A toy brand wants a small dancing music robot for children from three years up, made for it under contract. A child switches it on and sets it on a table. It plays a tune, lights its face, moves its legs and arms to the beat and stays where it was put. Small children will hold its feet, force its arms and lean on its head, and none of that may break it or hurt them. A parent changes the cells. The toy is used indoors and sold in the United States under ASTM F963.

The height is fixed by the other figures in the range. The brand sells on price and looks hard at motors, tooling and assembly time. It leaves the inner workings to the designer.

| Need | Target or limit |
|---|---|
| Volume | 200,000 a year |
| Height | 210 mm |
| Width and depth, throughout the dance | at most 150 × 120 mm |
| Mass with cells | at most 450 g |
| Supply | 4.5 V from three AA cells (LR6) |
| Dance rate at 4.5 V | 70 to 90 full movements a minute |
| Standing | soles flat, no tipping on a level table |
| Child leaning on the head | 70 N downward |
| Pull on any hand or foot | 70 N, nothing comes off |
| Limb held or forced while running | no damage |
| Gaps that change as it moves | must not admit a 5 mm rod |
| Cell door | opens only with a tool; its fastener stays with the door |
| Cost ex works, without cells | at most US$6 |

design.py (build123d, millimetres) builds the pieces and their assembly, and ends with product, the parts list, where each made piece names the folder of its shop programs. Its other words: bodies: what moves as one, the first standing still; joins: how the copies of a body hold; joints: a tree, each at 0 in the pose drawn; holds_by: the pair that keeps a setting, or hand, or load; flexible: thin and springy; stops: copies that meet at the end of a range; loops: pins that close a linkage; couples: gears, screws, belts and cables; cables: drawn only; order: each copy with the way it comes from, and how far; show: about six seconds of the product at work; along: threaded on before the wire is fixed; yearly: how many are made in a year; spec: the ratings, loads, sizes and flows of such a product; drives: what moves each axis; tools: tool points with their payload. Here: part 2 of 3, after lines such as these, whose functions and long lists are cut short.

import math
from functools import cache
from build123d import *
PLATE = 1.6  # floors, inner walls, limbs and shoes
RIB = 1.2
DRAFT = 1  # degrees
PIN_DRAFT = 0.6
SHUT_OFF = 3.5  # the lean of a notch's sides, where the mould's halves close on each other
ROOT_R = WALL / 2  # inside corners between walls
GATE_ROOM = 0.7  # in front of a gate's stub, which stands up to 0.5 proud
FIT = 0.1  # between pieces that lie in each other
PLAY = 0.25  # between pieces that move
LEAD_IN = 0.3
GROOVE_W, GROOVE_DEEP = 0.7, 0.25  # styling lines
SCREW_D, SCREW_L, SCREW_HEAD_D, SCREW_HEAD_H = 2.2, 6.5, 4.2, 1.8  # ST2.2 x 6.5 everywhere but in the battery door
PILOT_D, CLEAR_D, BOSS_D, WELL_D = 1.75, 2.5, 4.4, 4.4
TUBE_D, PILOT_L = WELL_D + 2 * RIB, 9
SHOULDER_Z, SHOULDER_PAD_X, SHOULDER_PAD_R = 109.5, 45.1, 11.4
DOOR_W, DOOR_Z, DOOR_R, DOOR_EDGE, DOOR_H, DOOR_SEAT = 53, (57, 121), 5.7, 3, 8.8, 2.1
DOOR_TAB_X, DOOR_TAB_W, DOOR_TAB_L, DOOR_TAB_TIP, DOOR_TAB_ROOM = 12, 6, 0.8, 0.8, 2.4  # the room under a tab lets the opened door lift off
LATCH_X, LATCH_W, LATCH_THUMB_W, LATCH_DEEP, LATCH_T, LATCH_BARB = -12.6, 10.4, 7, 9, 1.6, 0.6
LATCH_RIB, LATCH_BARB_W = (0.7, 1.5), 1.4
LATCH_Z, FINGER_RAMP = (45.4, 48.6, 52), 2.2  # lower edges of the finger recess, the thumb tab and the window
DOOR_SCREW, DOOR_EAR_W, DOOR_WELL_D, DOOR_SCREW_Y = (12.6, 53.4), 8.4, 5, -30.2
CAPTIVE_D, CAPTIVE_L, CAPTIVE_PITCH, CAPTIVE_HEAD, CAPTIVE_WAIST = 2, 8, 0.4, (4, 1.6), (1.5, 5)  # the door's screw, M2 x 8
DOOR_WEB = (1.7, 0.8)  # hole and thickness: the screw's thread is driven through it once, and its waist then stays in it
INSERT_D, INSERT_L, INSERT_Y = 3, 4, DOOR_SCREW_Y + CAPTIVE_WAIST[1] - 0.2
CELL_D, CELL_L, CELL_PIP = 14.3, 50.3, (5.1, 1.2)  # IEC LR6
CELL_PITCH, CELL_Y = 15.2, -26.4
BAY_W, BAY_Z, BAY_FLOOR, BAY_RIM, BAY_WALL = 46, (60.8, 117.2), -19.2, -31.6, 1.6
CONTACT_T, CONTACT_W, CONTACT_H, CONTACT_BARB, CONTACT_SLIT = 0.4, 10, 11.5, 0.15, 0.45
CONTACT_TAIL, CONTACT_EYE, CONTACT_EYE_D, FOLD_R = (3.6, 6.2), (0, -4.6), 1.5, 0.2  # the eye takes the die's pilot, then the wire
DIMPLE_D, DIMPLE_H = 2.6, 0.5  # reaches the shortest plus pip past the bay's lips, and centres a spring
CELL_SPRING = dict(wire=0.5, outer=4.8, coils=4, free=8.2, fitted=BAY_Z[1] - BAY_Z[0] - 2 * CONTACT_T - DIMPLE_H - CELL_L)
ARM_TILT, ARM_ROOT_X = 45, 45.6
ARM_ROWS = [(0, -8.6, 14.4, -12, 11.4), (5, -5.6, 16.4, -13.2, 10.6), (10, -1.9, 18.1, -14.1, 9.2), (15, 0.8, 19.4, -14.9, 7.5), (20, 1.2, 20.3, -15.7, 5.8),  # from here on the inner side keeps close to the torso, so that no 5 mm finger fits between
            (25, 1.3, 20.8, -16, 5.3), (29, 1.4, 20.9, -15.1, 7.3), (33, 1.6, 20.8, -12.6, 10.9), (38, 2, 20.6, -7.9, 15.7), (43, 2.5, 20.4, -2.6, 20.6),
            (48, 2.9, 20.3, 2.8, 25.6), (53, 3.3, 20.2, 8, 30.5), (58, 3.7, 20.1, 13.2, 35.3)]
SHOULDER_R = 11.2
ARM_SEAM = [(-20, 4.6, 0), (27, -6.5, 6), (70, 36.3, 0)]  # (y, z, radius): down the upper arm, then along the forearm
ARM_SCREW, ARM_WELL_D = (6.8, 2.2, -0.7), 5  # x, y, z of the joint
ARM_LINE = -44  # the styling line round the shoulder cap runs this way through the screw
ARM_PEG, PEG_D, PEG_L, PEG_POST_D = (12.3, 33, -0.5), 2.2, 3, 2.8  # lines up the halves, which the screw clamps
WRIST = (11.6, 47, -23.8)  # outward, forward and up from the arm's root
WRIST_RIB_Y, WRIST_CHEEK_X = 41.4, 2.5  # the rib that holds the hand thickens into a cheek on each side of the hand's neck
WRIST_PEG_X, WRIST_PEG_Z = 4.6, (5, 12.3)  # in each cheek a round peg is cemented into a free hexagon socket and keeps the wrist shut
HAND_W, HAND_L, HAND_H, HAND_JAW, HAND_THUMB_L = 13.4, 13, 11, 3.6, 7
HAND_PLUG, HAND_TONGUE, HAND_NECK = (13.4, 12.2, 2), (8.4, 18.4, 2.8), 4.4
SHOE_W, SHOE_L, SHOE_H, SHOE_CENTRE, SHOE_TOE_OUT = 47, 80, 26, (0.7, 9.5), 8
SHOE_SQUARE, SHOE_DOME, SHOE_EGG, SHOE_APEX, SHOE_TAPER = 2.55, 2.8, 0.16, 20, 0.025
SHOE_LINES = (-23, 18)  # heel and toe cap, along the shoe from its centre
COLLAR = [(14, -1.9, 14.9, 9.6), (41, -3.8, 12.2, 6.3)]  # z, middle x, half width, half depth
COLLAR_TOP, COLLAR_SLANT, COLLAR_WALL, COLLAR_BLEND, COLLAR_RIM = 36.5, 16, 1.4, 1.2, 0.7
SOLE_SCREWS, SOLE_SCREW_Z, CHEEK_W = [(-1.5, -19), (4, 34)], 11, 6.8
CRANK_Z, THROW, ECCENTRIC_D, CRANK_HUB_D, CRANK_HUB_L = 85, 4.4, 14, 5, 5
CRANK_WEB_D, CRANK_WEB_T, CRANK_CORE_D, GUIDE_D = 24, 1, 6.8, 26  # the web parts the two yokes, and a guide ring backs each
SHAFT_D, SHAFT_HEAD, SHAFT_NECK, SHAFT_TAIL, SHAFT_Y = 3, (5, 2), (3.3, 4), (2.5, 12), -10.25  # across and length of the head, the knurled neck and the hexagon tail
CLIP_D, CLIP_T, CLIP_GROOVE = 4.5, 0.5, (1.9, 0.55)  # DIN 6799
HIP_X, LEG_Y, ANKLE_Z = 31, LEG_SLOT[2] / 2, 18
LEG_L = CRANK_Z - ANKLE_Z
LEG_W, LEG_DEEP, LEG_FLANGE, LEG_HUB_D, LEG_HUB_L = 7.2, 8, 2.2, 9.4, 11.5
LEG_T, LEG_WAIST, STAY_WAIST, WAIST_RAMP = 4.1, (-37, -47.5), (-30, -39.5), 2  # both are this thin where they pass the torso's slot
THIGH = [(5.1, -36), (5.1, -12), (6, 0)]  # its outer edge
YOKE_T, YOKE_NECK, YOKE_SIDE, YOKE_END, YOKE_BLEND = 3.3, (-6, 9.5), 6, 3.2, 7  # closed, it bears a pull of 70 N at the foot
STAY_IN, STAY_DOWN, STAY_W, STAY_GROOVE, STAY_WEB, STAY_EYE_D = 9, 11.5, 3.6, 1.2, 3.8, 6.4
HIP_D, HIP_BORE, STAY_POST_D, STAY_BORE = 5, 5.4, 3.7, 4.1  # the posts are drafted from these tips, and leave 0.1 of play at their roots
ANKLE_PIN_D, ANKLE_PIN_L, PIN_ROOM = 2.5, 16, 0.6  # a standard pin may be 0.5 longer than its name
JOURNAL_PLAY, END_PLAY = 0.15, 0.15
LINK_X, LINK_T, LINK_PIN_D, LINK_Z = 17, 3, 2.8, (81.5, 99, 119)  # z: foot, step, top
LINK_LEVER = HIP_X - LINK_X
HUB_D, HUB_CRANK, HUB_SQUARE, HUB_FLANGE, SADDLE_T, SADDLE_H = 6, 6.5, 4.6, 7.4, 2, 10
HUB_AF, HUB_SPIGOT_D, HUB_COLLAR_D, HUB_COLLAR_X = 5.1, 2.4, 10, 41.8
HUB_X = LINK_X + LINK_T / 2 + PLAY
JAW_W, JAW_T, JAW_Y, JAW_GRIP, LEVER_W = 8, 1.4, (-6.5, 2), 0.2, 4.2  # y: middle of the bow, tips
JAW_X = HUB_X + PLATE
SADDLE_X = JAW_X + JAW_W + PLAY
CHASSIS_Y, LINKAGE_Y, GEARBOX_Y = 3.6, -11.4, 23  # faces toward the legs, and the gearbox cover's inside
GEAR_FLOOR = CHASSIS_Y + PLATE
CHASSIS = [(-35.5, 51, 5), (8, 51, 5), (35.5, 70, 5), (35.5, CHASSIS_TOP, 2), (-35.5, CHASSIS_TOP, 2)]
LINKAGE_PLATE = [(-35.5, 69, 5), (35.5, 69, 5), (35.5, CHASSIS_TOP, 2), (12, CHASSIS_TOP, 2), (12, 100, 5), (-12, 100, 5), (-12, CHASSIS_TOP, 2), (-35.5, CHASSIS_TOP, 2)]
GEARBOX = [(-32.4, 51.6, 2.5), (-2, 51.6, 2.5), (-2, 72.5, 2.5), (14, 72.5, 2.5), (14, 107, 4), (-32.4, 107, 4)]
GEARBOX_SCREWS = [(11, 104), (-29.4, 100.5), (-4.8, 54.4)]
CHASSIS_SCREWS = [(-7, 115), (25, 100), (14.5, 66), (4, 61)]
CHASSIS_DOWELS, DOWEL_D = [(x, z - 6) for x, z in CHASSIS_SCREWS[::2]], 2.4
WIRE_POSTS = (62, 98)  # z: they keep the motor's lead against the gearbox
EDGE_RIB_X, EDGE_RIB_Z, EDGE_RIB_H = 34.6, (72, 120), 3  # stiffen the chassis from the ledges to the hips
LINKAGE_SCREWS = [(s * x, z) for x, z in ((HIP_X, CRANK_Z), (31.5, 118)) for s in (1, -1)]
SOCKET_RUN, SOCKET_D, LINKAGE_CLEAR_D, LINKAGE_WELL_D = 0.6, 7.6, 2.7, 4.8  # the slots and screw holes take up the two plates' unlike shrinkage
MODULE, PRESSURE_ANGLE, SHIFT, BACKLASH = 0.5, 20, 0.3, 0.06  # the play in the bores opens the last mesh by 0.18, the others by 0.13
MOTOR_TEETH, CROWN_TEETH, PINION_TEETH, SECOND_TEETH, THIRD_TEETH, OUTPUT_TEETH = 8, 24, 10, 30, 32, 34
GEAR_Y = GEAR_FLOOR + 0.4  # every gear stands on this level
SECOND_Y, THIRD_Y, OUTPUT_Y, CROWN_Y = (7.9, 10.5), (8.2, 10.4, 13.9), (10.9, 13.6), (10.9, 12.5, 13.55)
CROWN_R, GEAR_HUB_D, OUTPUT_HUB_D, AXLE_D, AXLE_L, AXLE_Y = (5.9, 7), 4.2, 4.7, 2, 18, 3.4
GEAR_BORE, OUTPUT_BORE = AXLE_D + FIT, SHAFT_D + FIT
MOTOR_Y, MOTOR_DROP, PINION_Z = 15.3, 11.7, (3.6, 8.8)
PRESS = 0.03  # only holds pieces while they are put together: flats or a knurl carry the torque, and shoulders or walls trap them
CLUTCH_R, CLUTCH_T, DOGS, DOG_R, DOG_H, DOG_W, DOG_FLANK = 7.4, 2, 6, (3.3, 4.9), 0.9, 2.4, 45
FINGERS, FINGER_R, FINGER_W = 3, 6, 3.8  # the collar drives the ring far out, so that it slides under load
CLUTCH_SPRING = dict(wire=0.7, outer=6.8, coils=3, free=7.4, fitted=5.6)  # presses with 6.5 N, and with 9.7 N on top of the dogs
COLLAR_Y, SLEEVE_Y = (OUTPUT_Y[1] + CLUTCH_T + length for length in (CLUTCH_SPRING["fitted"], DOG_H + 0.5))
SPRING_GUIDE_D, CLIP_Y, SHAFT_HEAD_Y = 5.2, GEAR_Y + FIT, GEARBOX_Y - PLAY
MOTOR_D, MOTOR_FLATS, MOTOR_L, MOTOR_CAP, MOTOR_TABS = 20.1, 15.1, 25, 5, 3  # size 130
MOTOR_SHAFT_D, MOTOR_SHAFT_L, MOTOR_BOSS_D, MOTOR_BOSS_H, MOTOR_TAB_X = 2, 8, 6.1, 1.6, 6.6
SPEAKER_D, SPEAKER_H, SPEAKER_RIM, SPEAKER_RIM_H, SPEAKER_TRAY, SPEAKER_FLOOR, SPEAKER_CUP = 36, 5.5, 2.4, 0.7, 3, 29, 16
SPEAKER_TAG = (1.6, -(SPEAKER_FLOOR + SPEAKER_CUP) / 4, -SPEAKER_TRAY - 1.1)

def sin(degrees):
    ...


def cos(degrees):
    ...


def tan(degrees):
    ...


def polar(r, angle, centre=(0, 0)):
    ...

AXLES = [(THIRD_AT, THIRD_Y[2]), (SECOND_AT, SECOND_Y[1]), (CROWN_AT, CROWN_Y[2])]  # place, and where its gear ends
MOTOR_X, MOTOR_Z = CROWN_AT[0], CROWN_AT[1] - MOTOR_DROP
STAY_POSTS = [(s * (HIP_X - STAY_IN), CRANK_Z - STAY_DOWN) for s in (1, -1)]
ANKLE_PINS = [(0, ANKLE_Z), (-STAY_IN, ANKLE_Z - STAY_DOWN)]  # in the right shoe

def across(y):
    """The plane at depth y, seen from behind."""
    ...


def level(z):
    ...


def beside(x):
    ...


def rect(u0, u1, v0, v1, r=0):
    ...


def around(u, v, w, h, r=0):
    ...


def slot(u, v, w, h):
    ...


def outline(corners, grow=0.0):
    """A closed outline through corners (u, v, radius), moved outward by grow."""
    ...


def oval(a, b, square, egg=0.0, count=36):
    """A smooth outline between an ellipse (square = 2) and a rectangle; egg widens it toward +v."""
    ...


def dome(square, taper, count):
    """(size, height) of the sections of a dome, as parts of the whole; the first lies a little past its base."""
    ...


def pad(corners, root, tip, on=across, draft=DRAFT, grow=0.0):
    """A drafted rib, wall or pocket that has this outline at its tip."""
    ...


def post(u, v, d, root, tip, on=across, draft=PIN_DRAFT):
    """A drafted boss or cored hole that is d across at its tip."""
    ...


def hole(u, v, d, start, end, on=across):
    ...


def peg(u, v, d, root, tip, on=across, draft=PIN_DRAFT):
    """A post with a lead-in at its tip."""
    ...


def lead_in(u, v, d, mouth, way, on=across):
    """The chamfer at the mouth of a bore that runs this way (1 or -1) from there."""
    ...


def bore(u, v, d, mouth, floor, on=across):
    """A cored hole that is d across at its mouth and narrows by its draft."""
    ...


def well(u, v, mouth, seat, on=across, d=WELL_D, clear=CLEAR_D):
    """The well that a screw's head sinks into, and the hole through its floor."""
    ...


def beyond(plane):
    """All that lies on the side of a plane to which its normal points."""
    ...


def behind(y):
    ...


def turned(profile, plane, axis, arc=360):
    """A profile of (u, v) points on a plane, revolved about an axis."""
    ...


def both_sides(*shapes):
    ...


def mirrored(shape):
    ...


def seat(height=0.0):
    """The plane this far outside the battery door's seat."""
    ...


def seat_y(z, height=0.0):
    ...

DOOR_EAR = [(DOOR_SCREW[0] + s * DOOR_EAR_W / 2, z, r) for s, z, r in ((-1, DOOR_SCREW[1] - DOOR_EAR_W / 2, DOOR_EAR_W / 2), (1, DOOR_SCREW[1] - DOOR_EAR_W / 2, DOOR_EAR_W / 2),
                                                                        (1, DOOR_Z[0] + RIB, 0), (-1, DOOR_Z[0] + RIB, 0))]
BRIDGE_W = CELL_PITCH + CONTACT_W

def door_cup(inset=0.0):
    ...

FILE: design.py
def latch_taper():
    """The latch narrows toward its bend, so that the mould's blade shuts off on leaning sides"""
    mouth, deep = seat_y(DOOR_Z[0]) - 0.6, 2 * LATCH_DEEP
    wide, narrow = LATCH_W / 2, LATCH_W / 2 - deep * tan(SHUT_OFF)
    return pad([(LATCH_X - wide, mouth, 0), (LATCH_X + wide, mouth, 0), (LATCH_X + narrow, mouth + deep, 0), (LATCH_X - narrow, mouth + deep, 0)], LATCH_Z[0], BAY_Z[0], level, 0)


def make_battery_door():
    (z0, z1), base, x0, x1 = DOOR_Z, seat_y(DOOR_Z[0]), LATCH_X - LATCH_W / 2, LATCH_X + LATCH_W / 2
    leg, bend, catch = LATCH_Z[2] + FIT, base + LATCH_DEEP, seat_y(LATCH_Z[2], -0.3 - PLATE) + FIT
    middle, gap = (leg + z0 + LATCH_T) / 2, (z0 - leg - LATCH_T) / 2 - 0.15
    with BuildPart() as latch:
        with BuildSketch(beside(x0)):  # the latch is a hairpin spring; the thumb frees it with about 4 N
            with BuildLine():
                Polyline((bend, middle + gap + LATCH_T), (base - 0.5, z0 + LATCH_T), (base - 0.5, z0), (bend, middle + gap))
                ThreePointArc((bend, middle + gap), (bend + gap, middle), (bend, middle - gap))
                Polyline((bend, middle - gap), (base - 0.6, leg + LATCH_T), (base - 0.6, leg), (bend, middle - gap - LATCH_T))
                ThreePointArc((bend, middle - gap - LATCH_T), (bend + gap + LATCH_T, middle), (bend, middle + gap + LATCH_T))
            make_face()
        extrude(amount=LATCH_W)
        for x in (x0, x1 - LATCH_BARB_W):  # a barb on each side of the thumb tab
            with BuildSketch(beside(x)):
                Polygon((catch, leg + 0.5), (catch, leg - FIT - LATCH_BARB), (catch + 0.5, leg - FIT - LATCH_BARB), (catch + 2.6, leg + 0.5), align=None)
            extrude(amount=LATCH_BARB_W, dir=(1, 0, 0))
        add(latch_taper(), mode=Mode.INTERSECT)
    with BuildPart() as door:
        add(door_cup() & beyond(seat()))
        add(pad(DOOR_EAR, DOOR_SCREW_Y + PLATE, DOOR_SCREW_Y - 2))
        add(door_cup(PLATE) & beyond(seat(-0.01)), mode=Mode.SUBTRACT)
        for z in (75, 103):  # ribs that keep the cells down
            add(pad(around(0, z, BAY_W - 6, RIB), seat_y(z, DOOR_H - 1), CELL_Y - CELL_D / 2 - PLAY))
        top = seat_y(z1)
        for x in (DOOR_TAB_X, -DOOR_TAB_X):
            with BuildSketch(beside(x)):
                Polygon((top - 0.5, z1 - PLATE + 0.2), (top + 1.5, z1 - PLATE + 0.25), (top + 1.5, z1), (top + FIT + DOOR_TAB_TIP, z1 + PLAY + DOOR_TAB_L), (top + FIT, z1 + PLAY + DOOR_TAB_L),
                        (top + FIT, z1 + FIT), (top - 0.5, z1 + FIT), align=None)
            extrude(amount=DOOR_TAB_W / 2, both=True)
        add(latch.part)
        add(pad(rect(LATCH_X - LATCH_THUMB_W / 2, LATCH_X + LATCH_THUMB_W / 2, LATCH_Z[1], leg + LATCH_T - 0.1, 0.9), base - 0.5, base - 2.4, draft=0))
        add(pad(rect(LATCH_X - LATCH_RIB[0] / 2, LATCH_X + LATCH_RIB[0] / 2, z0 - LATCH_RIB[1], z0 + 0.2), bend + gap + 0.2, base - 0.3, draft=PIN_DRAFT))  # stiffens the hairpin's root
        add([post(*DOOR_SCREW, DOOR_WELL_D, DOOR_SCREW_Y - 2.5, DOOR_SCREW_Y), hole(*DOOR_SCREW, DOOR_WEB[0], DOOR_SCREW_Y, DOOR_SCREW_Y + PLATE),
             hole(*DOOR_SCREW, CLEAR_D, DOOR_SCREW_Y + DOOR_WEB[1], DOOR_SCREW_Y + PLATE)], mode=Mode.SUBTRACT)
    return door.part


def contact_outline(width):
    """A contact in the flat: its lower edge lies on y = 0, and a barb on each side bites into its slit."""
    x, (tail_w, tail_l) = width / 2, CONTACT_TAIL
    right = [(tail_w / 2 - 0.5, -tail_l), (tail_w / 2, 0.5 - tail_l), (tail_w / 2, 0),
             (x - 0.6, 0), (x, 0.6), (x, 6), (x + CONTACT_BARB, 8), (x + CONTACT_BARB, 8.6), (x, 8.8), (x, CONTACT_H - 0.6), (x - 0.6, CONTACT_H)]
    return right + [(-u, v) for u, v in reversed(right)]


def dimples(width):
    return [(x, BAY_FLOOR - CELL_Y) for x in ((0,) if width == CONTACT_W else (-CELL_PITCH / 2, CELL_PITCH / 2))]


def flat_contact(width):
    with BuildPart() as plate:
        with BuildSketch():
            Polygon(*contact_outline(width), align=None)
            with Locations(CONTACT_EYE):
                Circle(CONTACT_EYE_D / 2, mode=Mode.SUBTRACT)
        extrude(amount=CONTACT_T)
        add([post(x, y, DIMPLE_D, CONTACT_T, CONTACT_T + DIMPLE_H, level, 45) for x, y in dimples(width)])
        add([post(x, y, DIMPLE_D, 0, DIMPLE_H, level, 45) for x, y in dimples(width)], mode=Mode.SUBTRACT)
    return plate.part


FOLD_L = math.pi / 2 * (FOLD_R + CONTACT_T / 2)
FOLDED = Location((0, -PLATE, -FOLD_R), (90, 0, 0)) * Pos(0, PLATE + FOLD_L, FOLD_R)  # takes a tail's end from the flat to its place


def contact(width):
    """Its tail is folded over behind the bay's floor, so that no cell can drag it out."""
    flat, half = flat_contact(width), CONTACT_TAIL[0] / 2
    with BuildPart() as plate:
        add([flat - behind(-PLATE), FOLDED * (flat & behind(-PLATE - FOLD_L))])
        add(turned([(-half, 0), (half, 0), (half, CONTACT_T), (-half, CONTACT_T)], across(-PLATE), Axis((0, -PLATE, -FOLD_R), (1, 0, 0)), 90))
    return plate.part


def make_bridge_contact():
    return contact(BRIDGE_W)


def make_end_contact():
    return contact(CONTACT_W)


def coil(spring):
    with BuildPart() as tube:
        with BuildSketch():
            Circle(spring["outer"] / 2)
            Circle(spring["outer"] / 2 - spring["wire"], mode=Mode.SUBTRACT)
        extrude(amount=spring["fitted"])
    return tube.part


def make_cell_spring():
    return coil(CELL_SPRING)


# Arms


def arm_section(y, x0, x1, z0, z1):
    return Plane(((x0 + x1) / 2, y, (z0 + z1) / 2), x_dir=(1, 0, 0), z_dir=(0, 1, 0)) * oval((x1 - x0) / 2, (z1 - z0) / 2, 2, count=16)


@cache
def arm_skin(inset=0.0):
    """The right arm from the shoulder cap to beyond the wrist, with its flat root against the torso."""
    rows, cap, slope = [], [], (ARM_SEAM[1][1] - ARM_SEAM[0][1]) / (ARM_SEAM[1][0] - ARM_SEAM[0][0])
    for k, (y, x0, x1, z0, z1) in enumerate(ARM_ROWS):
        a, b = ARM_ROWS[max(k - 1, 0)], ARM_ROWS[min(k + 1, len(ARM_ROWS) - 1)]
        moves = [inset * math.hypot(1, (b[i] - a[i]) / (b[0] - a[0])) for i in range(1, 5)]
        rows.append((y, x0 + moves[0], x1 - moves[1], z0 + moves[2], z1 - moves[3]))
    _, x0, x1, z0, z1 = rows[0]
    for angle in (82, 66, 48, 24):
        y, half_w, half_h = -(SHOULDER_R - inset) * sin(angle), (x1 - x0) / 2 * cos(angle), (z1 - z0) / 2 * cos(angle)
        x, z = (x0 + x1) / 2, (z0 + z1) / 2 + y * slope
        cap.append((y, x - half_w, x + half_w, z - half_h, z + half_h))
    ridge = [(inset, 0, 0), (inset + 20 * tan(DRAFT), -20, 0), (40, -20, 0), (40, 70, 0), (inset + 70 * tan(DRAFT), 70, 0)]
    return Solid.make_loft([arm_section(*row) for row in cap + rows]) & Rot(math.degrees(math.atan(slope)), 0, 0) * pad(ridge, -30, 90, draft=0)


def under_seam():
    """All that lies on the rear half's side of the arm's seam, which is level where the bosses meet."""
    with BuildPart() as side:
        add(pad([(ARM_SEAM[0][0], -50, 0), (ARM_SEAM[-1][0], -50, 0), *reversed(ARM_SEAM)], -20, 50, beside, 0))
        for (x, y, z), d in ((ARM_SCREW, ARM_WELL_D + 3), (ARM_PEG, BOSS_D + 1)):
            add(hole(x, y, d, z, z - 4, level))
            add(hole(x, y, d, z, z + 4, level), mode=Mode.SUBTRACT)
    return side.part


ARM_UPRIGHT = Rot(ARM_TILT, 0, 0)  # from the robot's directions to the arm's own


def past_wrist():
    return ARM_UPRIGHT * beyond(Plane((0, WRIST[1], 0), z_dir=(0, 1, 0)))


def hub_notch():
    return pad(around(0, 0, HUB_SQUARE + FIT, HUB_SQUARE + FIT), -1, PLATE + 0.6, beside, 0)


def arm_half(way):
    """The front (way = 1) or rear (way = -1) half of the right arm."""
    (sx, sy, sz), (px, py, pz), (peg_root, peg_tip) = ARM_SCREW, ARM_PEG, WRIST_PEG_Z
    boss, wrist_pegs = BOSS_D if way > 0 else PEG_POST_D, [WRIST[0] + s * WRIST_PEG_X for s in (1, -1)]
    rib = [around(WRIST[0], WRIST_RIB_Y, 25, RIB), *(around(WRIST[0] + s * (WRIST_CHEEK_X + 5), WRIST_RIB_Y, 10, boss, 0.5) for s in (1, -1))]
    with BuildPart() as room:
        add(arm_skin(PLATE))
        add([post(sx, sy, BOSS_D if way > 0 else ARM_WELL_D + 2, way * 16, sz - way, level), post(px, py, boss, way * 16, pz - way, level)], mode=Mode.SUBTRACT)
        add([pad(plan, 8 + way * 14, 8 - way * 3, level, PIN_DRAFT) for plan in rib], mode=Mode.SUBTRACT)  # holds the hand
    line = Location((sx, sy), ARM_LINE) * pad(around(0, 0, 34, GROOVE_W), -20, 20, level, 0)
    neck = ARM_UPRIGHT * pad(around(WRIST[0], WRIST[2], HAND_NECK + 2 * FIT, HAND_TONGUE[2] + 2 * FIT), WRIST[1] - HAND_TONGUE[1], WRIST[1], draft=0)
    with BuildPart() as half:
        add(arm_skin())
        add(line - arm_skin(GROOVE_DEEP), mode=Mode.SUBTRACT)
        add(past_wrist(), mode=Mode.SUBTRACT)
        add(room.part, mode=Mode.SUBTRACT)
        add(under_seam(), mode=Mode.SUBTRACT if way > 0 else Mode.INTERSECT)
        add([neck, hub_notch()], mode=Mode.SUBTRACT)
        if way > 0:
            add([bore(sx, sy, PILOT_D, sz, sz + PILOT_L + 0.4, level), bore(px, py, PEG_D + 2 * FIT, pz, pz + 8.7, level)], mode=Mode.SUBTRACT)
            add([Pos(x, WRIST_RIB_Y) * hexagon(PEG_D + FIT, peg_root, 20, level) & arm_skin(RIB) for x in wrist_pegs], mode=Mode.SUBTRACT)
        else:
            add([peg(px, py, PEG_D, pz, pz + PEG_L, level), *(peg(x, WRIST_RIB_Y, PEG_D, peg_root, peg_tip, level, 0) for x in wrist_pegs)])
            add(well(sx, sy, -20, sz - PLATE, level, ARM_WELL_D), mode=Mode.SUBTRACT)
    return half.part


def make_right_arm_front():
    return arm_half(1)


def make_right_arm_rear():
    return arm_half(-1)


def make_left_arm_front():
    return mirrored(arm_half(1))


def make_left_arm_rear():
    return mirrored(arm_half(-1))


def make_hand():
    """About the middle of the wrist. It is the same above and below, so it serves both sides."""
    x, jaw, (plug_w, plug_h, plug_t), (tongue_w, tongue_l, tongue_t) = HAND_W / 2, HAND_JAW, HAND_PLUG, HAND_TONGUE
    claw = [(-x, -0.2, 4.4), (x, -0.2, 4.4), (x, HAND_L, 4.4), (-1, HAND_L, 1), (-1, HAND_L - jaw, 1), (x - jaw, HAND_L - jaw, 2.8), (x - jaw, jaw - 1.4, 2.8),
            (jaw - x - 0.6, jaw - 1.4, 2), (jaw - x - 0.6, HAND_THUMB_L, 1.2), (-x, HAND_THUMB_L, 1.2)]
    rib = WRIST_RIB_Y / cos(ARM_TILT) + WRIST[2] - WRIST[1]
    notch = rib - PEG_POST_D / 2 / cos(ARM_TILT) - tongue_t / 2 - 0.3, rib + BOSS_D / 2 / cos(ARM_TILT) + tongue_t / 2 + 0.3
    with BuildPart() as hand:
        add(pad(claw, 0, HAND_H / 2, level, grow=-FIT))
        chamfer(hand.edges().group_by(Axis.Z)[-1], 0.4)
        add(pad(rect(-x, x, -plug_t, 0), 0, plug_h, level, PIN_DRAFT) & Solid.extrude(Face(across(1) * Wire([Edge.make_ellipse(plug_w / 2, plug_h / 2)])), (0, -4, 0)))
        add(pad(rect(-tongue_w / 2, tongue_w / 2, -tongue_l, -1, 0.8), 0, tongue_t / 2, level, 0))
        add(both_sides(pad(rect(HAND_NECK / 2, tongue_w, *notch), 0, tongue_t, level, 0)), mode=Mode.SUBTRACT)
        mirror(about=Plane.XY)
    return hand.part


# Shoes

SHOE_AXES = Location(SHOE_CENTRE, -SHOE_TOE_OUT)  # along and across the right shoe


def shoe_plan(z, inset=0.0, size=1.0):
    return SHOE_AXES * Pos(0, SHOE_APEX * (1 - size), z) * oval((SHOE_W / 2 - inset) * size, (SHOE_L / 2 - inset) * size, SHOE_SQUARE, SHOE_EGG, 24)


@cache
def shoe_skin(inset=0.0):
    """The right shoe's upper, reaching a little into the sole."""
    return Solid.make_loft([shoe_plan(PLATE + (SHOE_H - PLATE - inset) * height, inset, size) for size, height in dome(SHOE_DOME, SHOE_TAPER, 12)])


def collar(inset=0.0):
    return Solid.make_loft([level(z) * outline(around(x, 0, 2 * half_w, 2 * half_d, 0.6 * half_d), -inset) for z, x, half_w, half_d in COLLAR], ruled=True)


def over_collar(drop=0.0):
    return beyond(Plane((COLLAR[1][1], 0, COLLAR_TOP - drop), z_dir=(-sin(COLLAR_SLANT), 0, cos(COLLAR_SLANT))))


def make_right_shoe():
    with BuildPart() as room:
        add([shoe_skin(PLATE), collar(COLLAR_WALL)])
        add([post(x, y, BOSS_D, SHOE_H, SOLE_SCREW_Z, level) for x, y in SOLE_SCREWS], mode=Mode.SUBTRACT)
        for x, z in ANKLE_PINS:  # ribs that keep the pins in the sole's cheeks
            add([pad(rect(x - RIB / 2, x + RIB / 2, s * (LEG_DEEP / 2 + 0.7), s * (ANKLE_PIN_L / 2 + 1.5)), COLLAR[1][0], z + ANKLE_PIN_D / 2 + FIT, level, PIN_DRAFT) for s in (1, -1)], mode=Mode.SUBTRACT)
    with BuildPart() as shoe:
        add([shoe_skin(), collar()])
        fillet([edge for edge in shoe.edges().filter_by(GeomType.BSPLINE) if COLLAR[0][0] + 0.5 < edge.bounding_box().min.Z and edge.bounding_box().max.Z < SHOE_H + 1], COLLAR_BLEND)
        for y in SHOE_LINES:
            add(SHOE_AXES * pad(around(0, y, 60, GROOVE_W), -5, SHOE_H + 1, level, 0) - shoe_skin(GROOVE_DEEP), mode=Mode.SUBTRACT)
        add([over_collar(), beyond(level(PLATE).reverse())], mode=Mode.SUBTRACT)
        fillet(shoe.faces().sort_by(Axis.Z)[-1].edges(), COLLAR_RIM)
        add(room.part, mode=Mode.SUBTRACT)
        add([bore(x, y, PILOT_D, SOLE_SCREW_Z, SOLE_SCREW_Z + SCREW_L, level) for x, y in SOLE_SCREWS], mode=Mode.SUBTRACT)
    return shoe.part


def make_left_shoe():
    return mirrored(make_right_shoe())


def make_right_sole():
    rim, near, end, half = PLATE + 0.3, LEG_DEEP / 2 + PLAY, ANKLE_PIN_L / 2 + PIN_ROOM, (ANKLE_PIN_D + FIT) / 2
    with BuildPart() as sole:
        add(Solid.make_loft([shoe_plan(0, 0.3), shoe_plan(PLATE)], ruled=True))
        add(Solid.make_loft([shoe_plan(1, rim - 0.1), shoe_plan(PLATE + 2, rim)], ruled=True) - Solid.make_loft([shoe_plan(0, rim + RIB + 0.1), shoe_plan(PLATE + 3, rim + RIB)], ruled=True))
        add([post(x, y, TUBE_D, 1, SOLE_SCREW_Z, level) for x, y in SOLE_SCREWS])  # inside the shoe
        for x, z in ANKLE_PINS:  # each pin turns in two cheeks, whose mouths funnel it in, and a rib stops each of its ends
            add([pad(rect(x - CHEEK_W / 2, x + CHEEK_W / 2, s * near, s * (near + PLATE)), 1, z + 2 * half, level, PIN_DRAFT) for s in (1, -1)])
            add([pad(rect(x - PLATE / 2, x + PLATE / 2, s * (near + 1), s * (end + PLATE)), 1, z + ANKLE_PIN_D / 2, level, PIN_DRAFT) for s in (1, -1)])
            add(pad(slot(x, z + 2, 2 * half, 2 * half + 4), -end, end, draft=0), mode=Mode.SUBTRACT)
            add(pad(around(x, 0, 2 * half, 2 * end), z + 3, z + 0.5, level, 30), mode=Mode.SUBTRACT)
        add([cut for x, y in SOLE_SCREWS for cut in well(x, y, -1, SOLE_SCREW_Z - PLATE, level)], mode=Mode.SUBTRACT)
    return sole.part


def make_left_sole():
    return mirrored(make_right_sole())


# Linkage


def flat_link(corners, half):
    """Drafted both ways from the middle plane."""
    return [pad(corners, 0, way * half, draft=PIN_DRAFT) for way in (1, -1)]


def eye(z, d, half):
    return [hole(0, z, d, -half, half), lead_in(0, z, d, -half, 1), lead_in(0, z, d, half, -1)]


def waist(top, bottom):
    """The two notches that let a leg or stay through the torso's slot."""
    thin, deep = LEG_T / 2, LEG_DEEP / 2
    return [pad([(way * thin, top, 0), (way * thin, bottom, 0), (way * deep, bottom - WAIST_RAMP, 0), (way * deep, top + WAIST_RAMP, 0)], -LEG_W, LEG_W, beside, 0) for way in (1, -1)]

def make_leg():
    """The right leg, about its hip. Its yoke lies to one side, so that the same piece, turned round, passes it as the left leg."""
    gap, w, deep, (low, high), (knee, shin) = ECCENTRIC_D + 0.3, LEG_W / 2, LEG_DEEP / 2, YOKE_NECK, LEG_WAIST
    run = ECCENTRIC_D + 2 * (THROW + PLAY)
    side, end, web, hip = gap / 2 + YOKE_SIDE, -HIP_X - run / 2 - YOKE_END, w - LEG_FLANGE, THIGH[-1][0]
    yoke = [(hip, 0, 0), (hip, high, 7), (-6, high, 6), (-19, side, 12), (end, side, side - 1), (end, -side, side - 1), (-18, -side, 5), (-14.2, low, 4),
            (-w, low, YOKE_BLEND), (-w, low - YOKE_BLEND - 1, 0), (0, low - YOKE_BLEND - 1, 0)]  # it bends round the stay's eye
    shank = [(-w, 0, 0), (-w, -LEG_L - w, w), (w, -LEG_L - w, w), (w, shin, 0), *((x, z, 0) for x, z in THIGH)]
    pockets = [rect(-web, THIGH[0][0] - LEG_FLANGE, knee + WAIST_RAMP, low, 1), rect(-web, web, w - LEG_L, shin - WAIST_RAMP, 1)]
    with BuildPart() as leg:
        add(flat_link(shank, deep))
        add([post(0, 0, LEG_HUB_D, 0, way * LEG_HUB_L / 2) for way in (1, -1)])
        add(pad(yoke, deep - YOKE_T, deep, draft=PIN_DRAFT))
        add([pad(slot(-HIP_X, 0, run, gap), 0, deep, draft=0), pad(slot(-LINK_LEVER, 0, LINK_PIN_D + 1, LINK_PIN_D + 2 * FIT), 0, deep, draft=0)], mode=Mode.SUBTRACT)
        add([*waist(knee, shin), *(pad(pocket, way * LEG_DEEP, way * PLATE / 2, draft=PIN_DRAFT) for pocket in pockets for way in (1, -1))], mode=Mode.SUBTRACT)
        add([*eye(0, HIP_BORE, LEG_HUB_L / 2), *eye(-LEG_L, ANKLE_PIN_D - PRESS, deep)], mode=Mode.SUBTRACT)
    return leg.part


def make_stay():
    """About its upper eye."""
    deep = LEG_DEEP / 2
    with BuildPart() as stay:
        add(flat_link(rect(-STAY_W / 2, STAY_W / 2, -LEG_L, 0), deep))
        add([post(0, z, STAY_EYE_D, 0, way * half) for z, half in ((0, LEG_HUB_L / 2), (-LEG_L, deep)) for way in (1, -1)])
        add([*waist(*STAY_WAIST), *(pad(slot(0, -LEG_L / 2, STAY_GROOVE, LEG_L - STAY_EYE_D - 1), way * LEG_DEEP, way * STAY_WEB / 2) for way in (1, -1))], mode=Mode.SUBTRACT)
        add([*eye(0, STAY_BORE, LEG_HUB_L / 2), *eye(-LEG_L, ANKLE_PIN_D - PRESS, deep)], mode=Mode.SUBTRACT)
    return stay.part


def make_arm_link():
    """Slides upright between chassis and linkage plate; about the crank's level."""
    (foot, step, top), rear, front, shank = (z - CRANK_Z for z in LINK_Z), LINKAGE_Y + FIT, CHASSIS_Y - FIT, LEG_Y - LEG_DEEP / 2 - PLAY
    with BuildPart() as link:
        add(pad([(rear, foot, 1), (shank, foot, 1), (shank, step, 1), (front, step, 1), (front, top, 1), (rear, top, 1)], -LINK_T / 2, LINK_T / 2, beside, 0))
        add(peg(0, 0, LINK_PIN_D, shank - 1, LEG_Y + LEG_DEEP / 2, draft=0))
        add(pad(slot(-HUB_CRANK - 3, SHOULDER_Z - CRANK_Z, 11, LINK_PIN_D + 2 * FIT), -LINK_T, LINK_T, beside, 0), mode=Mode.SUBTRACT)
    return link.part


def hexagon(across_flats, start, end, on=across, turn=30):
    return pad([(*polar(across_flats / 2 / cos(30), turn + 60 * k), 0) for k in range(6)], start, end, on, 0)


def make_shoulder_hub():
    """The right hub, about the shoulders' axis. Its square end lies in the arm, its hexagon in the lever's jaws."""
    flange = ARM_ROOT_X + PLATE + PLAY
    with BuildPart() as hub:
        add(hexagon(HUB_AF, JAW_X + FIT, SADDLE_X, beside, 0))
        chamfer(hub.edges().group_by(Axis.X)[0], JAW_GRIP + LEAD_IN)
        add([hole(0, 0, HUB_D, SADDLE_X - FIT, ARM_ROOT_X - FIT, beside), peg(0, 0, HUB_SPIGOT_D, JAW_X + 1, HUB_X, beside, 0)])
        add(Rot(-ARM_TILT, 0, 0) * pad(around(0, 0, HUB_SQUARE, HUB_SQUARE, 0.8), ARM_ROOT_X - 1, flange, beside, 0))
        add([hole(0, 0, HUB_FLANGE, flange, flange + RIB, beside), hole(0, 0, HUB_COLLAR_D, HUB_COLLAR_X - PLATE, HUB_COLLAR_X, beside)])  # inside the arm, and inside the torso
        add([pad(rect(JAW_X + PLATE, flange - 0.4, -0.7, 0.7, 0.6), way * HUB_D, way * PLATE / 2, level) for way in (1, -1)], mode=Mode.SUBTRACT)  # cored to an even wall
    return hub.part


def make_shoulder_lever():
    """Turns the hub by a bow whose two jaws press on opposite flats with 5 N. They click round the hexagon at 0.02 N m, so that a forced arm cannot break the linkage."""
    (bow, tip), inner = JAW_Y, HUB_AF / 2 - JAW_GRIP
    outer = inner + JAW_T
    with BuildPart() as lever:
        add(pad([(bow - outer, -outer, outer), (tip, -outer, 0.8), (tip, outer, 0.8), (bow - outer, outer, outer)], JAW_X, JAW_X + JAW_W, beside, PIN_DRAFT))
        add(pad(rect(bow - inner, tip + outer, -inner, inner, inner), JAW_X, JAW_X + JAW_W, beside, 0), mode=Mode.SUBTRACT)
        add(pad(rect(bow - outer + 0.2, LEVER_W / 2, -LEVER_W / 2, LEVER_W / 2, LEVER_W / 2), HUB_X, JAW_X, beside, 0))
        add(peg(-HUB_CRANK, 0, LINK_PIN_D, HUB_X, LINK_X - LINK_T / 2, beside, 0))
        add(hole(0, 0, HUB_SPIGOT_D + FIT, HUB_X, JAW_X, beside), mode=Mode.SUBTRACT)
    return lever.part


def make_crank_disc():
    """Two opposed eccentrics, about the crank shaft and the middle of the web between them. The shaft's end is the stop for pressing it on."""
    face, web = LEG_DEEP / 2, CRANK_WEB_T / 2
    with BuildPart() as disc:
        add([hole(0, 0, CRANK_WEB_D, -web, web), *(peg(way * THROW, 0, ECCENTRIC_D, 0, way * face, draft=0) for way in (1, -1))])
        add(peg(0, 0, CRANK_HUB_D, -web, -face - CRANK_HUB_L, draft=0))
        add([post(way * (THROW + 1.8), 0, CRANK_CORE_D, way * face, way * web) for way in (1, -1)], mode=Mode.SUBTRACT)
        add([hexagon(SHAFT_TAIL[0] - PRESS, face, SHAFT_Y - LEG_Y), lead_in(0, 0, SHAFT_TAIL[0] + LEAD_IN, face, -1)], mode=Mode.SUBTRACT)
    return disc.part


def shaft_profile():
    """(r, y) from tail to head, before the flats and the groove."""
    (head_d, head_h), (neck_d, neck_l), (tail_af, tail_l), r = SHAFT_HEAD, SHAFT_NECK, SHAFT_TAIL, SHAFT_D / 2
    tail, neck, head, top = tail_af / 2 / cos(30), neck_d / 2, head_d / 2, SHAFT_HEAD_Y + head_h
    return [(0, SHAFT_Y), (tail - 0.4, SHAFT_Y), (tail, SHAFT_Y + 0.7), (tail, SHAFT_Y + tail_l), (r, SHAFT_Y + tail_l), (r, SHAFT_HEAD_Y - neck_l), (neck, SHAFT_HEAD_Y - neck_l + LEAD_IN),
            (neck, SHAFT_HEAD_Y), (head, SHAFT_HEAD_Y), (head, top - LEAD_IN), (head - LEAD_IN, top), (0, top)]


def make_crank_shaft():
    """Its head is the journal in the gearbox cover. Head and clip hold the clutch together against its spring."""
    (groove_d, groove_w), (tail_af, tail_l) = CLIP_GROOVE, SHAFT_TAIL
    with BuildPart() as shaft:
        add(turned(shaft_profile(), Plane.XY, Axis.Y))  # the neck's knurl stands higher and cuts into the collar
        add(hole(0, 0, 2 * SHAFT_D, SHAFT_Y, SHAFT_Y + tail_l) - hexagon(tail_af, SHAFT_Y, SHAFT_Y + tail_l), mode=Mode.SUBTRACT)
        add(hole(0, 0, 2 * SHAFT_D, CLIP_Y, CLIP_Y + groove_w) - hole(0, 0, groove_d, CLIP_Y, CLIP_Y + groove_w), mode=Mode.SUBTRACT)
    return shaft.part


def link_guides(root, tip, spans):
    """A pair of ribs for each arm link, with a funnel at their tips."""
    inner, mouth = LINK_T / 2 + FIT, tip + math.copysign(1, root - tip)
    ribs = [pad(rect(LINK_X + s * (inner + 0.05), LINK_X + s * (inner + RIB), *span), root, tip, draft=PIN_DRAFT) for s in (1, -1) for span in spans]
    return both_sides(*(rib - pad(around(LINK_X, CRANK_Z, 2 * inner, 80), tip, mouth, draft=35) for rib in ribs))


def saddles(root):
    """Half of each shoulder hub's inner bearing, with a lead-in at its mouth."""
    rib = pad(rect(SADDLE_X, SADDLE_X + SADDLE_T, SHOULDER_Z - SADDLE_H / 2, SHOULDER_Z + SADDLE_H / 2), root, 0, draft=PIN_DRAFT)
    mouth = pad(around(SADDLE_X, SHOULDER_Z, 4 * SADDLE_T, HUB_D - 0.4), 0, math.copysign(1.4, root), draft=35)
    return both_sides(rib - hole(0, SHOULDER_Z, HUB_D + PLAY, LINK_X, HIP_X + 1, beside) - mouth)


def guide_ring(root, way):
    """Keeps the yoke on this side of the crank's web in its plane, clear of the crank's bearing."""
    crest = LEG_Y + way * (LEG_DEEP / 2 + PLAY)
    return peg(0, CRANK_Z, GUIDE_D, root, crest, draft=DRAFT) - post(0, CRANK_Z, GUIDE_D - 2 * RIB - 0.1, crest, root, draft=DRAFT)


HUB_END = LEG_Y - LEG_HUB_L / 2 - END_PLAY  # the linkage plate's bosses keep legs and stays on their posts here
POST_TIP = HUB_END - RIB


def make_chassis():
    flat, end, crest = MOTOR_Y - MOTOR_FLATS / 2, MOTOR_Z - MOTOR_L, LEG_Y + LEG_DEEP / 2 + PLAY
    with BuildPart() as chassis:
        add(pad(CHASSIS, CHASSIS_Y, GEAR_FLOOR))
        add([*(peg(x, z, HIP_D, CHASSIS_Y, POST_TIP) for x, z in LINKAGE_SCREWS), *(peg(x, z, STAY_POST_D, CHASSIS_Y, LINKAGE_Y) for x, z in STAY_POSTS)])
        add([post(0, CRANK_Z, CRANK_HUB_D, CHASSIS_Y, crest, draft=30), hole(0, CRANK_Z, CRANK_HUB_D, GEAR_FLOOR, GEAR_Y - FIT), guide_ring(CHASSIS_Y, 1)])
        add([hole(*at, BOSS_D, AXLE_Y - RIB, GEAR_Y - FIT) for at, _ in AXLES])
        add([*link_guides(CHASSIS_Y, LEG_Y, [(102.5, 105.5), (113.5, 117)]), *saddles(CHASSIS_Y)])
        for z in (MOTOR_Z - 4, MOTOR_Z - 17):  # the motor's cradle
            add(pad(around(MOTOR_X, z, MOTOR_D + 0.4, RIB), GEAR_FLOOR, MOTOR_Y - 4.5) - motor_can(MOTOR_D + FIT, MOTOR_FLATS).moved(Pos(MOTOR_X, MOTOR_Y, MOTOR_Z)))
        add([pad(around(MOTOR_X, z, 10, RIB), GEAR_FLOOR, flat + 3, draft=PIN_DRAFT) for z in (MOTOR_Z + RIB / 2 + FIT, end - RIB / 2 - FIT)])
        add([pad(around(-EDGE_RIB_X, z, RIB, 3), GEAR_FLOOR, MOTOR_Y + 1, draft=PIN_DRAFT) for z in WIRE_POSTS])
        add(both_sides(pad(rect(EDGE_RIB_X - RIB / 2, EDGE_RIB_X + RIB / 2, *EDGE_RIB_Z), GEAR_FLOOR, GEAR_FLOOR + EDGE_RIB_H, draft=PIN_DRAFT)))
        add([hole(0, CRANK_Z, OUTPUT_BORE, crest, GEAR_Y), lead_in(0, CRANK_Z, OUTPUT_BORE, GEAR_Y - FIT, -1)], mode=Mode.SUBTRACT)
        add([cut for at, _ in AXLES for cut in (hole(*at, AXLE_D - PRESS, AXLE_Y, GEAR_Y), lead_in(*at, AXLE_D, GEAR_Y - FIT, -1))], mode=Mode.SUBTRACT)
        add([hole(x, z, DOWEL_D + PLAY, CHASSIS_Y, GEAR_FLOOR) for x, z in CHASSIS_DOWELS], mode=Mode.SUBTRACT)
        add([*(bore(x, z, PILOT_D, POST_TIP, CHASSIS_Y) for x, z in LINKAGE_SCREWS), *(hole(x, z, CLEAR_D, CHASSIS_Y, GEAR_FLOOR) for x, z in CHASSIS_SCREWS + GEARBOX_SCREWS)], mode=Mode.SUBTRACT)
    return chassis.part


def gearbox_cup(inset=0.0):
    thinner = inset * RIB / PLATE
    cup = pad(GEARBOX, GEAR_FLOOR - bool(inset), GEARBOX_Y + PLATE - inset, draft=PIN_DRAFT, grow=-thinner)
    return cup.fillet(ROOT_R + RIB - thinner, cup.faces().sort_by(Axis.Y)[-1].edges())


def motor_window():
    return pad(around(MOTOR_X, GEARBOX[0][1], 2 * MOTOR_TAB_X + 4, 4), GEAR_FLOOR - 1, MOTOR_Y + 4, draft=3)


def make_gearbox_cover():
    with BuildPart() as room:
        add(gearbox_cup(PLATE))
        add([*(post(x, z, BOSS_D, GEARBOX_Y + 1, GEAR_FLOOR - 1) for x, z in GEARBOX_SCREWS), *(post(*at, BOSS_D, GEARBOX_Y + 1, y + PLAY) for at, y in AXLES)], mode=Mode.SUBTRACT)
        add([pad(around(MOTOR_X, z, 10, RIB), GEARBOX_Y + 1, MOTOR_Y + MOTOR_FLATS / 2, draft=0) for z in (MOTOR_Z - 4, MOTOR_Z - 17)], mode=Mode.SUBTRACT)
    with BuildPart() as cover:
        add(gearbox_cup())
        add([room.part, motor_window()], mode=Mode.SUBTRACT)
        add([*(bore(x, z, PILOT_D, GEAR_FLOOR, GEAR_FLOOR + PILOT_L) for x, z in GEARBOX_SCREWS), *(post(*at, AXLE_D + FIT / 2, y, AXLE_Y + AXLE_L + PIN_ROOM) for at, y in AXLES)], mode=Mode.SUBTRACT)
        add([hole(0, CRANK_Z, SHAFT_HEAD[0] + JOURNAL_PLAY, GEARBOX_Y - 1, GEARBOX_Y + 3), lead_in(0, CRANK_Z, SHAFT_HEAD[0] + JOURNAL_PLAY, GEARBOX_Y, 1),
             *(lead_in(*at, AXLE_D + 0.3, y + GATE_ROOM, 1) for at, y in AXLES)], mode=Mode.SUBTRACT)
        add([hole(*at, GEAR_BORE + RIB + 2 * FIT, y, y + GATE_ROOM) for at, y in AXLES], mode=Mode.SUBTRACT)  # the gears bear outside the stubs of their ring gates
    return cover.part


def slotted_socket(x, z, d, floor):
    """Holds a post's tip up and down, which is the way of its load, and leaves it free across."""
    run = slot(x, z, d + SOCKET_RUN, d)
    return [pad(run, HUB_END, floor, draft=PIN_DRAFT), pad(run, HUB_END, HUB_END - 2 * LEAD_IN, draft=45, grow=-LEAD_IN)]


def make_linkage_plate():
    """The right hip's post locates it, and the left one's turns it into place in a slot. The upper posts only bear on flat seats."""
    back, face = LINKAGE_Y - PLATE, LEG_Y - LEG_DEEP / 2
    bearing = face - PLAY - 0.6  # sunk behind the guide ring, so that no yoke can catch on it
    right_hip, left_hip, *upper = LINKAGE_SCREWS
    with BuildPart() as plate:
        add(pad(LINKAGE_PLATE, back, LINKAGE_Y))
        add([*(post(x, z, SOCKET_D, LINKAGE_Y, HUB_END) for x, z in (right_hip, left_hip)), *(post(x, z, STAY_EYE_D + SOCKET_RUN, LINKAGE_Y, HUB_END) for x, z in STAY_POSTS)])
        add([post(0, CRANK_Z, CRANK_HUB_D + 3, LINKAGE_Y, bearing), guide_ring(LINKAGE_Y, -1)])
        fillet(plate.edges().filter_by(GeomType.CIRCLE).filter_by(lambda edge: edge.is_closed).filter_by_position(Axis.Y, LINKAGE_Y - FIT, LINKAGE_Y + FIT), RIB / 2)
        add([*(post(x, z, LINKAGE_WELL_D + 2 * RIB, LINKAGE_Y, POST_TIP) for x, z in upper), *link_guides(LINKAGE_Y, LINKAGE_Y + 3, [(84, 90), (114.5, 118)]), *saddles(LINKAGE_Y)])
        add([cut for x, z in LINKAGE_SCREWS for cut in well(x, z, back - 1, POST_TIP - PLATE, d=LINKAGE_WELL_D, clear=LINKAGE_CLEAR_D)], mode=Mode.SUBTRACT)
        add([hole(*right_hip, HIP_D + FIT, POST_TIP, HUB_END), lead_in(*right_hip, HIP_D + FIT, HUB_END, -1), *slotted_socket(*left_hip, HIP_D + FIT, POST_TIP)], mode=Mode.SUBTRACT)
        add([cut for x, z in STAY_POSTS for cut in slotted_socket(x, z, STAY_POST_D + PLAY, back)], mode=Mode.SUBTRACT)
        add([post(0, CRANK_Z, CRANK_HUB_D + JOURNAL_PLAY, bearing, face - CRANK_HUB_L - PLAY), lead_in(0, CRANK_Z, CRANK_HUB_D + PLAY, bearing, -1)], mode=Mode.SUBTRACT)  # blind: it traps the crank disc
    return plate.part


# Gears: each about its axle, at its own depth in the gearbox


def involute(radians):
    return math.tan(radians) - radians


def tooth_half(teeth, r):
    """Half the angle that a tooth takes up at radius r. Pinions are shifted outward and wheels inward."""
    shift, pitch = SHIFT if teeth <= PINION_TEETH else -SHIFT, MODULE * teeth / 2
    thick = MODULE * (math.pi / 2 + 2 * shift * tan(PRESSURE_ANGLE)) - BACKLASH / 2
    return math.degrees(thick / 2 / pitch + involute(math.radians(PRESSURE_ANGLE)) - involute(math.acos(min(pitch * cos(PRESSURE_ANGLE) / r, 1))))


def toothed(teeth, start, end, on=across):
    pitch, pinion = MODULE * teeth / 2, teeth <= PINION_TEETH
    root, tip = pitch - MODULE * (1.25 - SHIFT if pinion else 1.25 + SHIFT), pitch + MODULE * (1.2 if pinion else 0.8)
    low = max(root, pitch * cos(PRESSURE_ANGLE))
    radii, edges = (low, low + 0.4 * (tip - low), tip), []
    for k in range(teeth):
        middle, following = 360 * k / teeth, 360 * (k + 1) / teeth
        rising, falling = ([polar(r, middle + s * tooth_half(teeth, r)) for r in radii[::-s]] for s in (-1, 1))
        gap = [falling[-1], polar(root, middle + tooth_half(teeth, low)), polar(root, following - tooth_half(teeth, low)), polar(low, following - tooth_half(teeth, low))]
        edges += [Edge.make_three_point_arc(*rising), Edge.make_line(rising[-1], falling[0]), Edge.make_three_point_arc(*falling)]
        edges += [Edge.make_line(a, b) for a, b in zip(gap, gap[1:]) if math.dist(a, b) > 1e-6]
    return Solid.extrude(Face(on(start) * Wire(edges)), on(end).origin - on(start).origin)


def axle_bore(end):
    return [hole(0, 0, GEAR_BORE, GEAR_Y, end), lead_in(0, 0, GEAR_BORE, GEAR_Y, 1)]


def make_motor_pinion():
    with BuildPart() as pinion:
        add(toothed(MOTOR_TEETH, *PINION_Z, level))
        add([hole(0, 0, MOTOR_SHAFT_D - PRESS, PINION_Z[0], MOTOR_SHAFT_L, level), lead_in(0, 0, MOTOR_SHAFT_D - 0.2, PINION_Z[0], 1, level)], mode=Mode.SUBTRACT)  # blind: the shaft's end is its stop
    return pinion.part


def crown_gap(r):
    """The gap between two face teeth at radius r: the rack that rolls on the motor's pinion there."""
    rolling = r * MOTOR_TEETH / CROWN_TEETH
    flank = math.tan(math.acos(MODULE * MOTOR_TEETH / 2 * cos(PRESSURE_ANGLE) / rolling))
    half = lambda y: max(rolling * math.radians(tooth_half(MOTOR_TEETH, rolling)) + (rolling - MOTOR_Y + y) * flank + 0.06, 0.12)
    root, tip = CROWN_Y[1], CROWN_Y[2] + 0.01
    return Wire.make_polygon([(r, root, -half(root)), (r, root, half(root)), (r, tip, half(tip)), (r, tip, -half(tip))])


def make_crown_gear():
    (disc, root, tip), (inner, outer) = CROWN_Y, CROWN_R
    gap = Solid.make_loft([crown_gap(inner - 0.15), crown_gap(outer + 0.05)], ruled=True)
    with BuildPart() as crown:
        add([toothed(PINION_TEETH, GEAR_Y, disc), hole(0, 0, 2 * outer, disc, tip)])
        add(hole(0, 0, 2 * inner, root, tip) - hole(0, 0, GEAR_HUB_D, root, tip), mode=Mode.SUBTRACT)
        add([gap.rotate(Axis.Y, 360 * k / CROWN_TEETH) for k in range(CROWN_TEETH)], mode=Mode.SUBTRACT)
        add(axle_bore(tip), mode=Mode.SUBTRACT)
    return crown.part


def make_second_gear():
    with BuildPart() as gear:
        add([toothed(SECOND_TEETH, GEAR_Y, SECOND_Y[0]), toothed(PINION_TEETH, *SECOND_Y)])
        add(axle_bore(SECOND_Y[1]), mode=Mode.SUBTRACT)
    return gear.part


def make_third_gear():
    with BuildPart() as gear:
        add([hole(0, 0, GEAR_HUB_D, GEAR_Y, THIRD_Y[0]), toothed(THIRD_TEETH, *THIRD_Y[:2]), toothed(PINION_TEETH, *THIRD_Y[1:])])
        add(axle_bore(THIRD_Y[2]), mode=Mode.SUBTRACT)
    return gear.part


def dogs(grow=0.0):
    """The clutch's ramps on the face of the output gear."""
    y, half, high = OUTPUT_Y[1], DOG_W / 2 + grow, DOG_H + 2 * grow
    dog = pad([(y, -half, 0), (y + high, high * tan(DOG_FLANK) - half, 0), (y + high, half - high * tan(DOG_FLANK), 0), (y, half, 0)], DOG_R[0] - 5 * grow, DOG_R[1] + 5 * grow, beside, 0)
    return [dog.rotate(Axis.Y, 360 * k / DOGS) for k in range(DOGS)]


def make_output_gear():
    """Loose on the round part of the crank shaft, with its hub on the clip: it drives through its dogs. Its sleeve guides the clutch's ring and spring."""
    seat_at = CLIP_Y + CLIP_GROOVE[1]
    with BuildPart() as gear:
        add([post(0, 0, OUTPUT_HUB_D, OUTPUT_Y[0], seat_at), toothed(OUTPUT_TEETH, *OUTPUT_Y), *dogs(), post(0, 0, OUTPUT_HUB_D, OUTPUT_Y[1], SLEEVE_Y)])
        add([post(0, 0, OUTPUT_BORE, seat_at, OUTPUT_Y[0]), hole(0, 0, OUTPUT_BORE, OUTPUT_Y[0], SLEEVE_Y)], mode=Mode.SUBTRACT)
    return gear.part


def fingers(root, tip, grow=0.0):
    finger = pad(rect(FINGER_R, CLUTCH_R + 1, -FINGER_W / 2, FINGER_W / 2), root, tip, draft=0, grow=grow)
    return [finger.rotate(Axis.Y, 360 * k / FINGERS + 180 / DOGS) for k in range(FINGERS)]


def make_clutch_ring():
    """Loose on the output gear's sleeve: it slides on the collar's fingers when it rides over the dogs."""
    y, bore_d = OUTPUT_Y[1], OUTPUT_HUB_D + PLAY
    end = y + CLUTCH_T
    with BuildPart() as ring:
        add(hole(0, 0, 2 * CLUTCH_R, y, end))
        add([*dogs(0.04), *fingers(y, end, FIT), hole(0, 0, bore_d, y, end), lead_in(0, 0, bore_d, y, 1)], mode=Mode.SUBTRACT)
    return ring.part


def make_clutch_spring():
    return coil(CLUTCH_SPRING)


def make_spring_collar():
    """Backs the clutch spring against the crank shaft's head, and takes the ring's torque to the shaft's knurl."""
    neck_d, neck_l = SHAFT_NECK
    start = SHAFT_HEAD_Y - neck_l
    with BuildPart() as seat_ring:
        add([hole(0, 0, 2 * CLUTCH_R, COLLAR_Y, SHAFT_HEAD_Y - 0.2), *fingers(COLLAR_Y + 0.5, OUTPUT_Y[1] + 0.4)])
        add(hole(0, 0, 2 * CLUTCH_R, OUTPUT_Y[1], SHAFT_HEAD_Y), mode=Mode.INTERSECT)
        chamfer(seat_ring.edges().group_by(Axis.Y)[0], LEAD_IN)
        add([peg(0, 0, SPRING_GUIDE_D, COLLAR_Y, start, draft=0), hole(0, 0, SHAFT_HEAD[0] + 2, COLLAR_Y, SHAFT_HEAD_Y)])
        add([hole(0, 0, neck_d - PRESS, start, SHAFT_HEAD_Y), lead_in(0, 0, neck_d, SHAFT_HEAD_Y, -1)], mode=Mode.SUBTRACT)
    return seat_ring.part


# Bought parts


def pan_screw(shank, head_d, head_h):
    """shank is its (r, z) outline from the tip up to the head."""
    with BuildPart() as screw:
        add(turned([(0, shank[0][1]), *shank, (head_d / 2, 0), (head_d / 2, head_h - 0.8), (head_d / 2 - 0.7, head_h), (0, head_h)], Plane.XZ, Axis.Z))
        with Locations((0, 0, head_h)):
            Box(2, 0.5, 2, mode=Mode.SUBTRACT)
            Box(0.5, 2, 2, mode=Mode.SUBTRACT)
    return screw.part


def make_screw():
    return pan_screw([(0.2, -SCREW_L), (SCREW_D / 2, 1.8 - SCREW_L), (SCREW_D / 2, 0)], SCREW_HEAD_D, SCREW_HEAD_H)


def make_door_screw():
    r, (waist_d, waist_l) = CAPTIVE_D / 2, CAPTIVE_WAIST
    return pan_screw([(r - 0.25, -CAPTIVE_L), (r, 0.25 - CAPTIVE_L), (r, -waist_l), (waist_d / 2, -waist_l), (waist_d / 2, 0)], *CAPTIVE_HEAD)


def make_door_insert():
    with BuildPart() as insert:
        add(hole(0, 0, INSERT_D, 0, -INSERT_L, level))
        add(hole(0, 0, CAPTIVE_D, 0, -INSERT_L, level), mode=Mode.SUBTRACT)
    return insert.part


def make_shaft_clip():
    groove = CLIP_GROOVE[0]
    with BuildPart() as clip:
        with BuildSketch():
            Circle(CLIP_D / 2)
            Circle(groove / 2, mode=Mode.SUBTRACT)
            Polygon((0, -0.82), (0.8, -0.82), (CLIP_D / 2, -0.95), (CLIP_D / 2, 0.95), (0.8, 0.82), (0, 0.82), align=None, mode=Mode.SUBTRACT)
        extrude(amount=CLIP_T)
    return clip.part


def dowel(d, length):
    with BuildPart() as pin:
        add(hole(0, 0, d, 0, length, level))
        chamfer(pin.edges().filter_by(GeomType.CIRCLE), d / 10)
    return pin.part


def make_ankle_pin():
    """Its knurl grips in any moulded eye, and its plain ends turn in the sole."""
    with BuildPart() as pin:
        add(dowel(ANKLE_PIN_D, ANKLE_PIN_L))
        with BuildSketch(level(ANKLE_PIN_L / 3)), PolarLocations(ANKLE_PIN_D / 2, 12):  # the crests stand higher and cut into the eye
            Rectangle(0.2, 0.2, rotation=45)
        extrude(amount=ANKLE_PIN_L / 3, mode=Mode.SUBTRACT)
    return pin.part


def make_cell():
    pip_d, pip_h = CELL_PIP
    with BuildPart() as cell:
        add(hole(0, 0, CELL_D, 0, CELL_L - pip_h, level))
        chamfer(cell.edges().filter_by(GeomType.CIRCLE), 0.4)
        add(hole(0, 0, pip_d, CELL_L - pip_h, CELL_L, level))
    return cell.part


def motor_can(d, flats, top=0.0, length=MOTOR_L):
    return hole(0, 0, d, top, top - length, level) & pad(around(0, 0, d + 1, flats), top, top - length, level, 0)


def make_motor():
    with BuildPart() as motor:
        add(motor_can(MOTOR_D, MOTOR_FLATS, 0, MOTOR_L - MOTOR_CAP))
        fillet(motor.faces().sort_by(Axis.Z)[-1].edges(), 0.9)
        add(motor_can(MOTOR_D - 1, MOTOR_FLATS - 1, MOTOR_CAP - MOTOR_L, MOTOR_CAP))
        add(hole(0, 0, MOTOR_BOSS_D, MOTOR_BOSS_H, -MOTOR_L - MOTOR_TABS / 2, level))
        add(both_sides(pad(around(MOTOR_TAB_X, 0, 0.4, 2), -MOTOR_L, -MOTOR_L - MOTOR_TABS, level, 0)))
        add(hole(0, 0, MOTOR_SHAFT_D + 0.04, -MOTOR_BOSS_H - 1, MOTOR_BOSS_H, level), mode=Mode.SUBTRACT)
    return motor.part


def make_motor_shaft():
    with BuildPart() as shaft:
        add(hole(0, 0, MOTOR_SHAFT_D, -MOTOR_BOSS_H - 0.9, MOTOR_SHAFT_L, level))
        chamfer(shaft.edges().group_by(Axis.Z)[-1], 0.2)
        with BuildSketch(level(PINION_Z[0])), PolarLocations(MOTOR_SHAFT_D / 2, 12):  # the knurl's crests stand higher and cut into the pinion
            Rectangle(0.2, 0.2, rotation=45)
        extrude(amount=MOTOR_SHAFT_L - 0.5 - PINION_Z[0], mode=Mode.SUBTRACT)
    return shaft.part


def make_motor_capacitor():
    """A ceramic disc, about the middle between the motor's tags."""
    reach = MOTOR_TAB_X - 0.2
    with BuildPart() as capacitor:
        add(hole(0, -3, 4, -1, 1))
        fillet(capacitor.edges().filter_by(GeomType.CIRCLE), 0.8)
        add(both_sides(hole(0, 0, 0.5, 0.8, reach, beside), hole(1.2, 0, 0.5, 0, -2.5, level)))
    return capacitor.part


def make_speaker_basket():
    lip, floor, face = SPEAKER_D / 2 - SPEAKER_RIM - 0.8, SPEAKER_FLOOR / 2, -SPEAKER_RIM_H
    with BuildPart() as basket:
        add(turned([(0, -SPEAKER_TRAY), (floor, -SPEAKER_TRAY), (lip, face), (SPEAKER_D / 2, face), (SPEAKER_D / 2, face - 0.5), (lip + 0.5, face - 0.5),
                    (floor + 0.4, -SPEAKER_TRAY - 0.5), (SPEAKER_CUP / 2, -SPEAKER_TRAY - 0.5), (SPEAKER_CUP / 2, -SPEAKER_H), (0, -SPEAKER_H)], Plane.XZ, Axis.Z))
        with PolarLocations((SPEAKER_CUP + SPEAKER_FLOOR) / 4, 6):
            Cylinder(1.5, 2 * SPEAKER_H, mode=Mode.SUBTRACT)
    return basket.part


def make_speaker_cone():
    edge, face, coil_r, low = SPEAKER_D / 2 - SPEAKER_RIM, -SPEAKER_RIM_H, SPEAKER_CUP * 0.36, 0.6 - SPEAKER_TRAY
    line = [(edge - 0.02, face), (edge - 0.8, face), (edge - 2, face + 0.25), (edge - 3.3, face), (coil_r, low), (coil_r / 2, low + 1.1), (0, low + 1.4)]
    with BuildPart() as cone:
        add(turned(line + [(r, z + 0.25) for r, z in reversed(line)], Plane.XZ, Axis.Z))
    return cone.part


def make_speaker_gasket():
    with BuildPart() as gasket:
        add(hole(0, 0, SPEAKER_D, 0, -SPEAKER_RIM_H, level))
        add(hole(0, 0, SPEAKER_D - 2 * SPEAKER_RIM, 0, -SPEAKER_RIM_H, level), mode=Mode.SUBTRACT)
    return gasket.part


def make_speaker_terminals():
    x, y, z = SPEAKER_TAG
    with BuildPart() as terminals:
        add([pad(around(0, y, 6.1, 5.9), z + 0.6, z, level, 0), *both_sides(hole(x, y, 2.6, z, z - 0.2, level))])
    return terminals.part
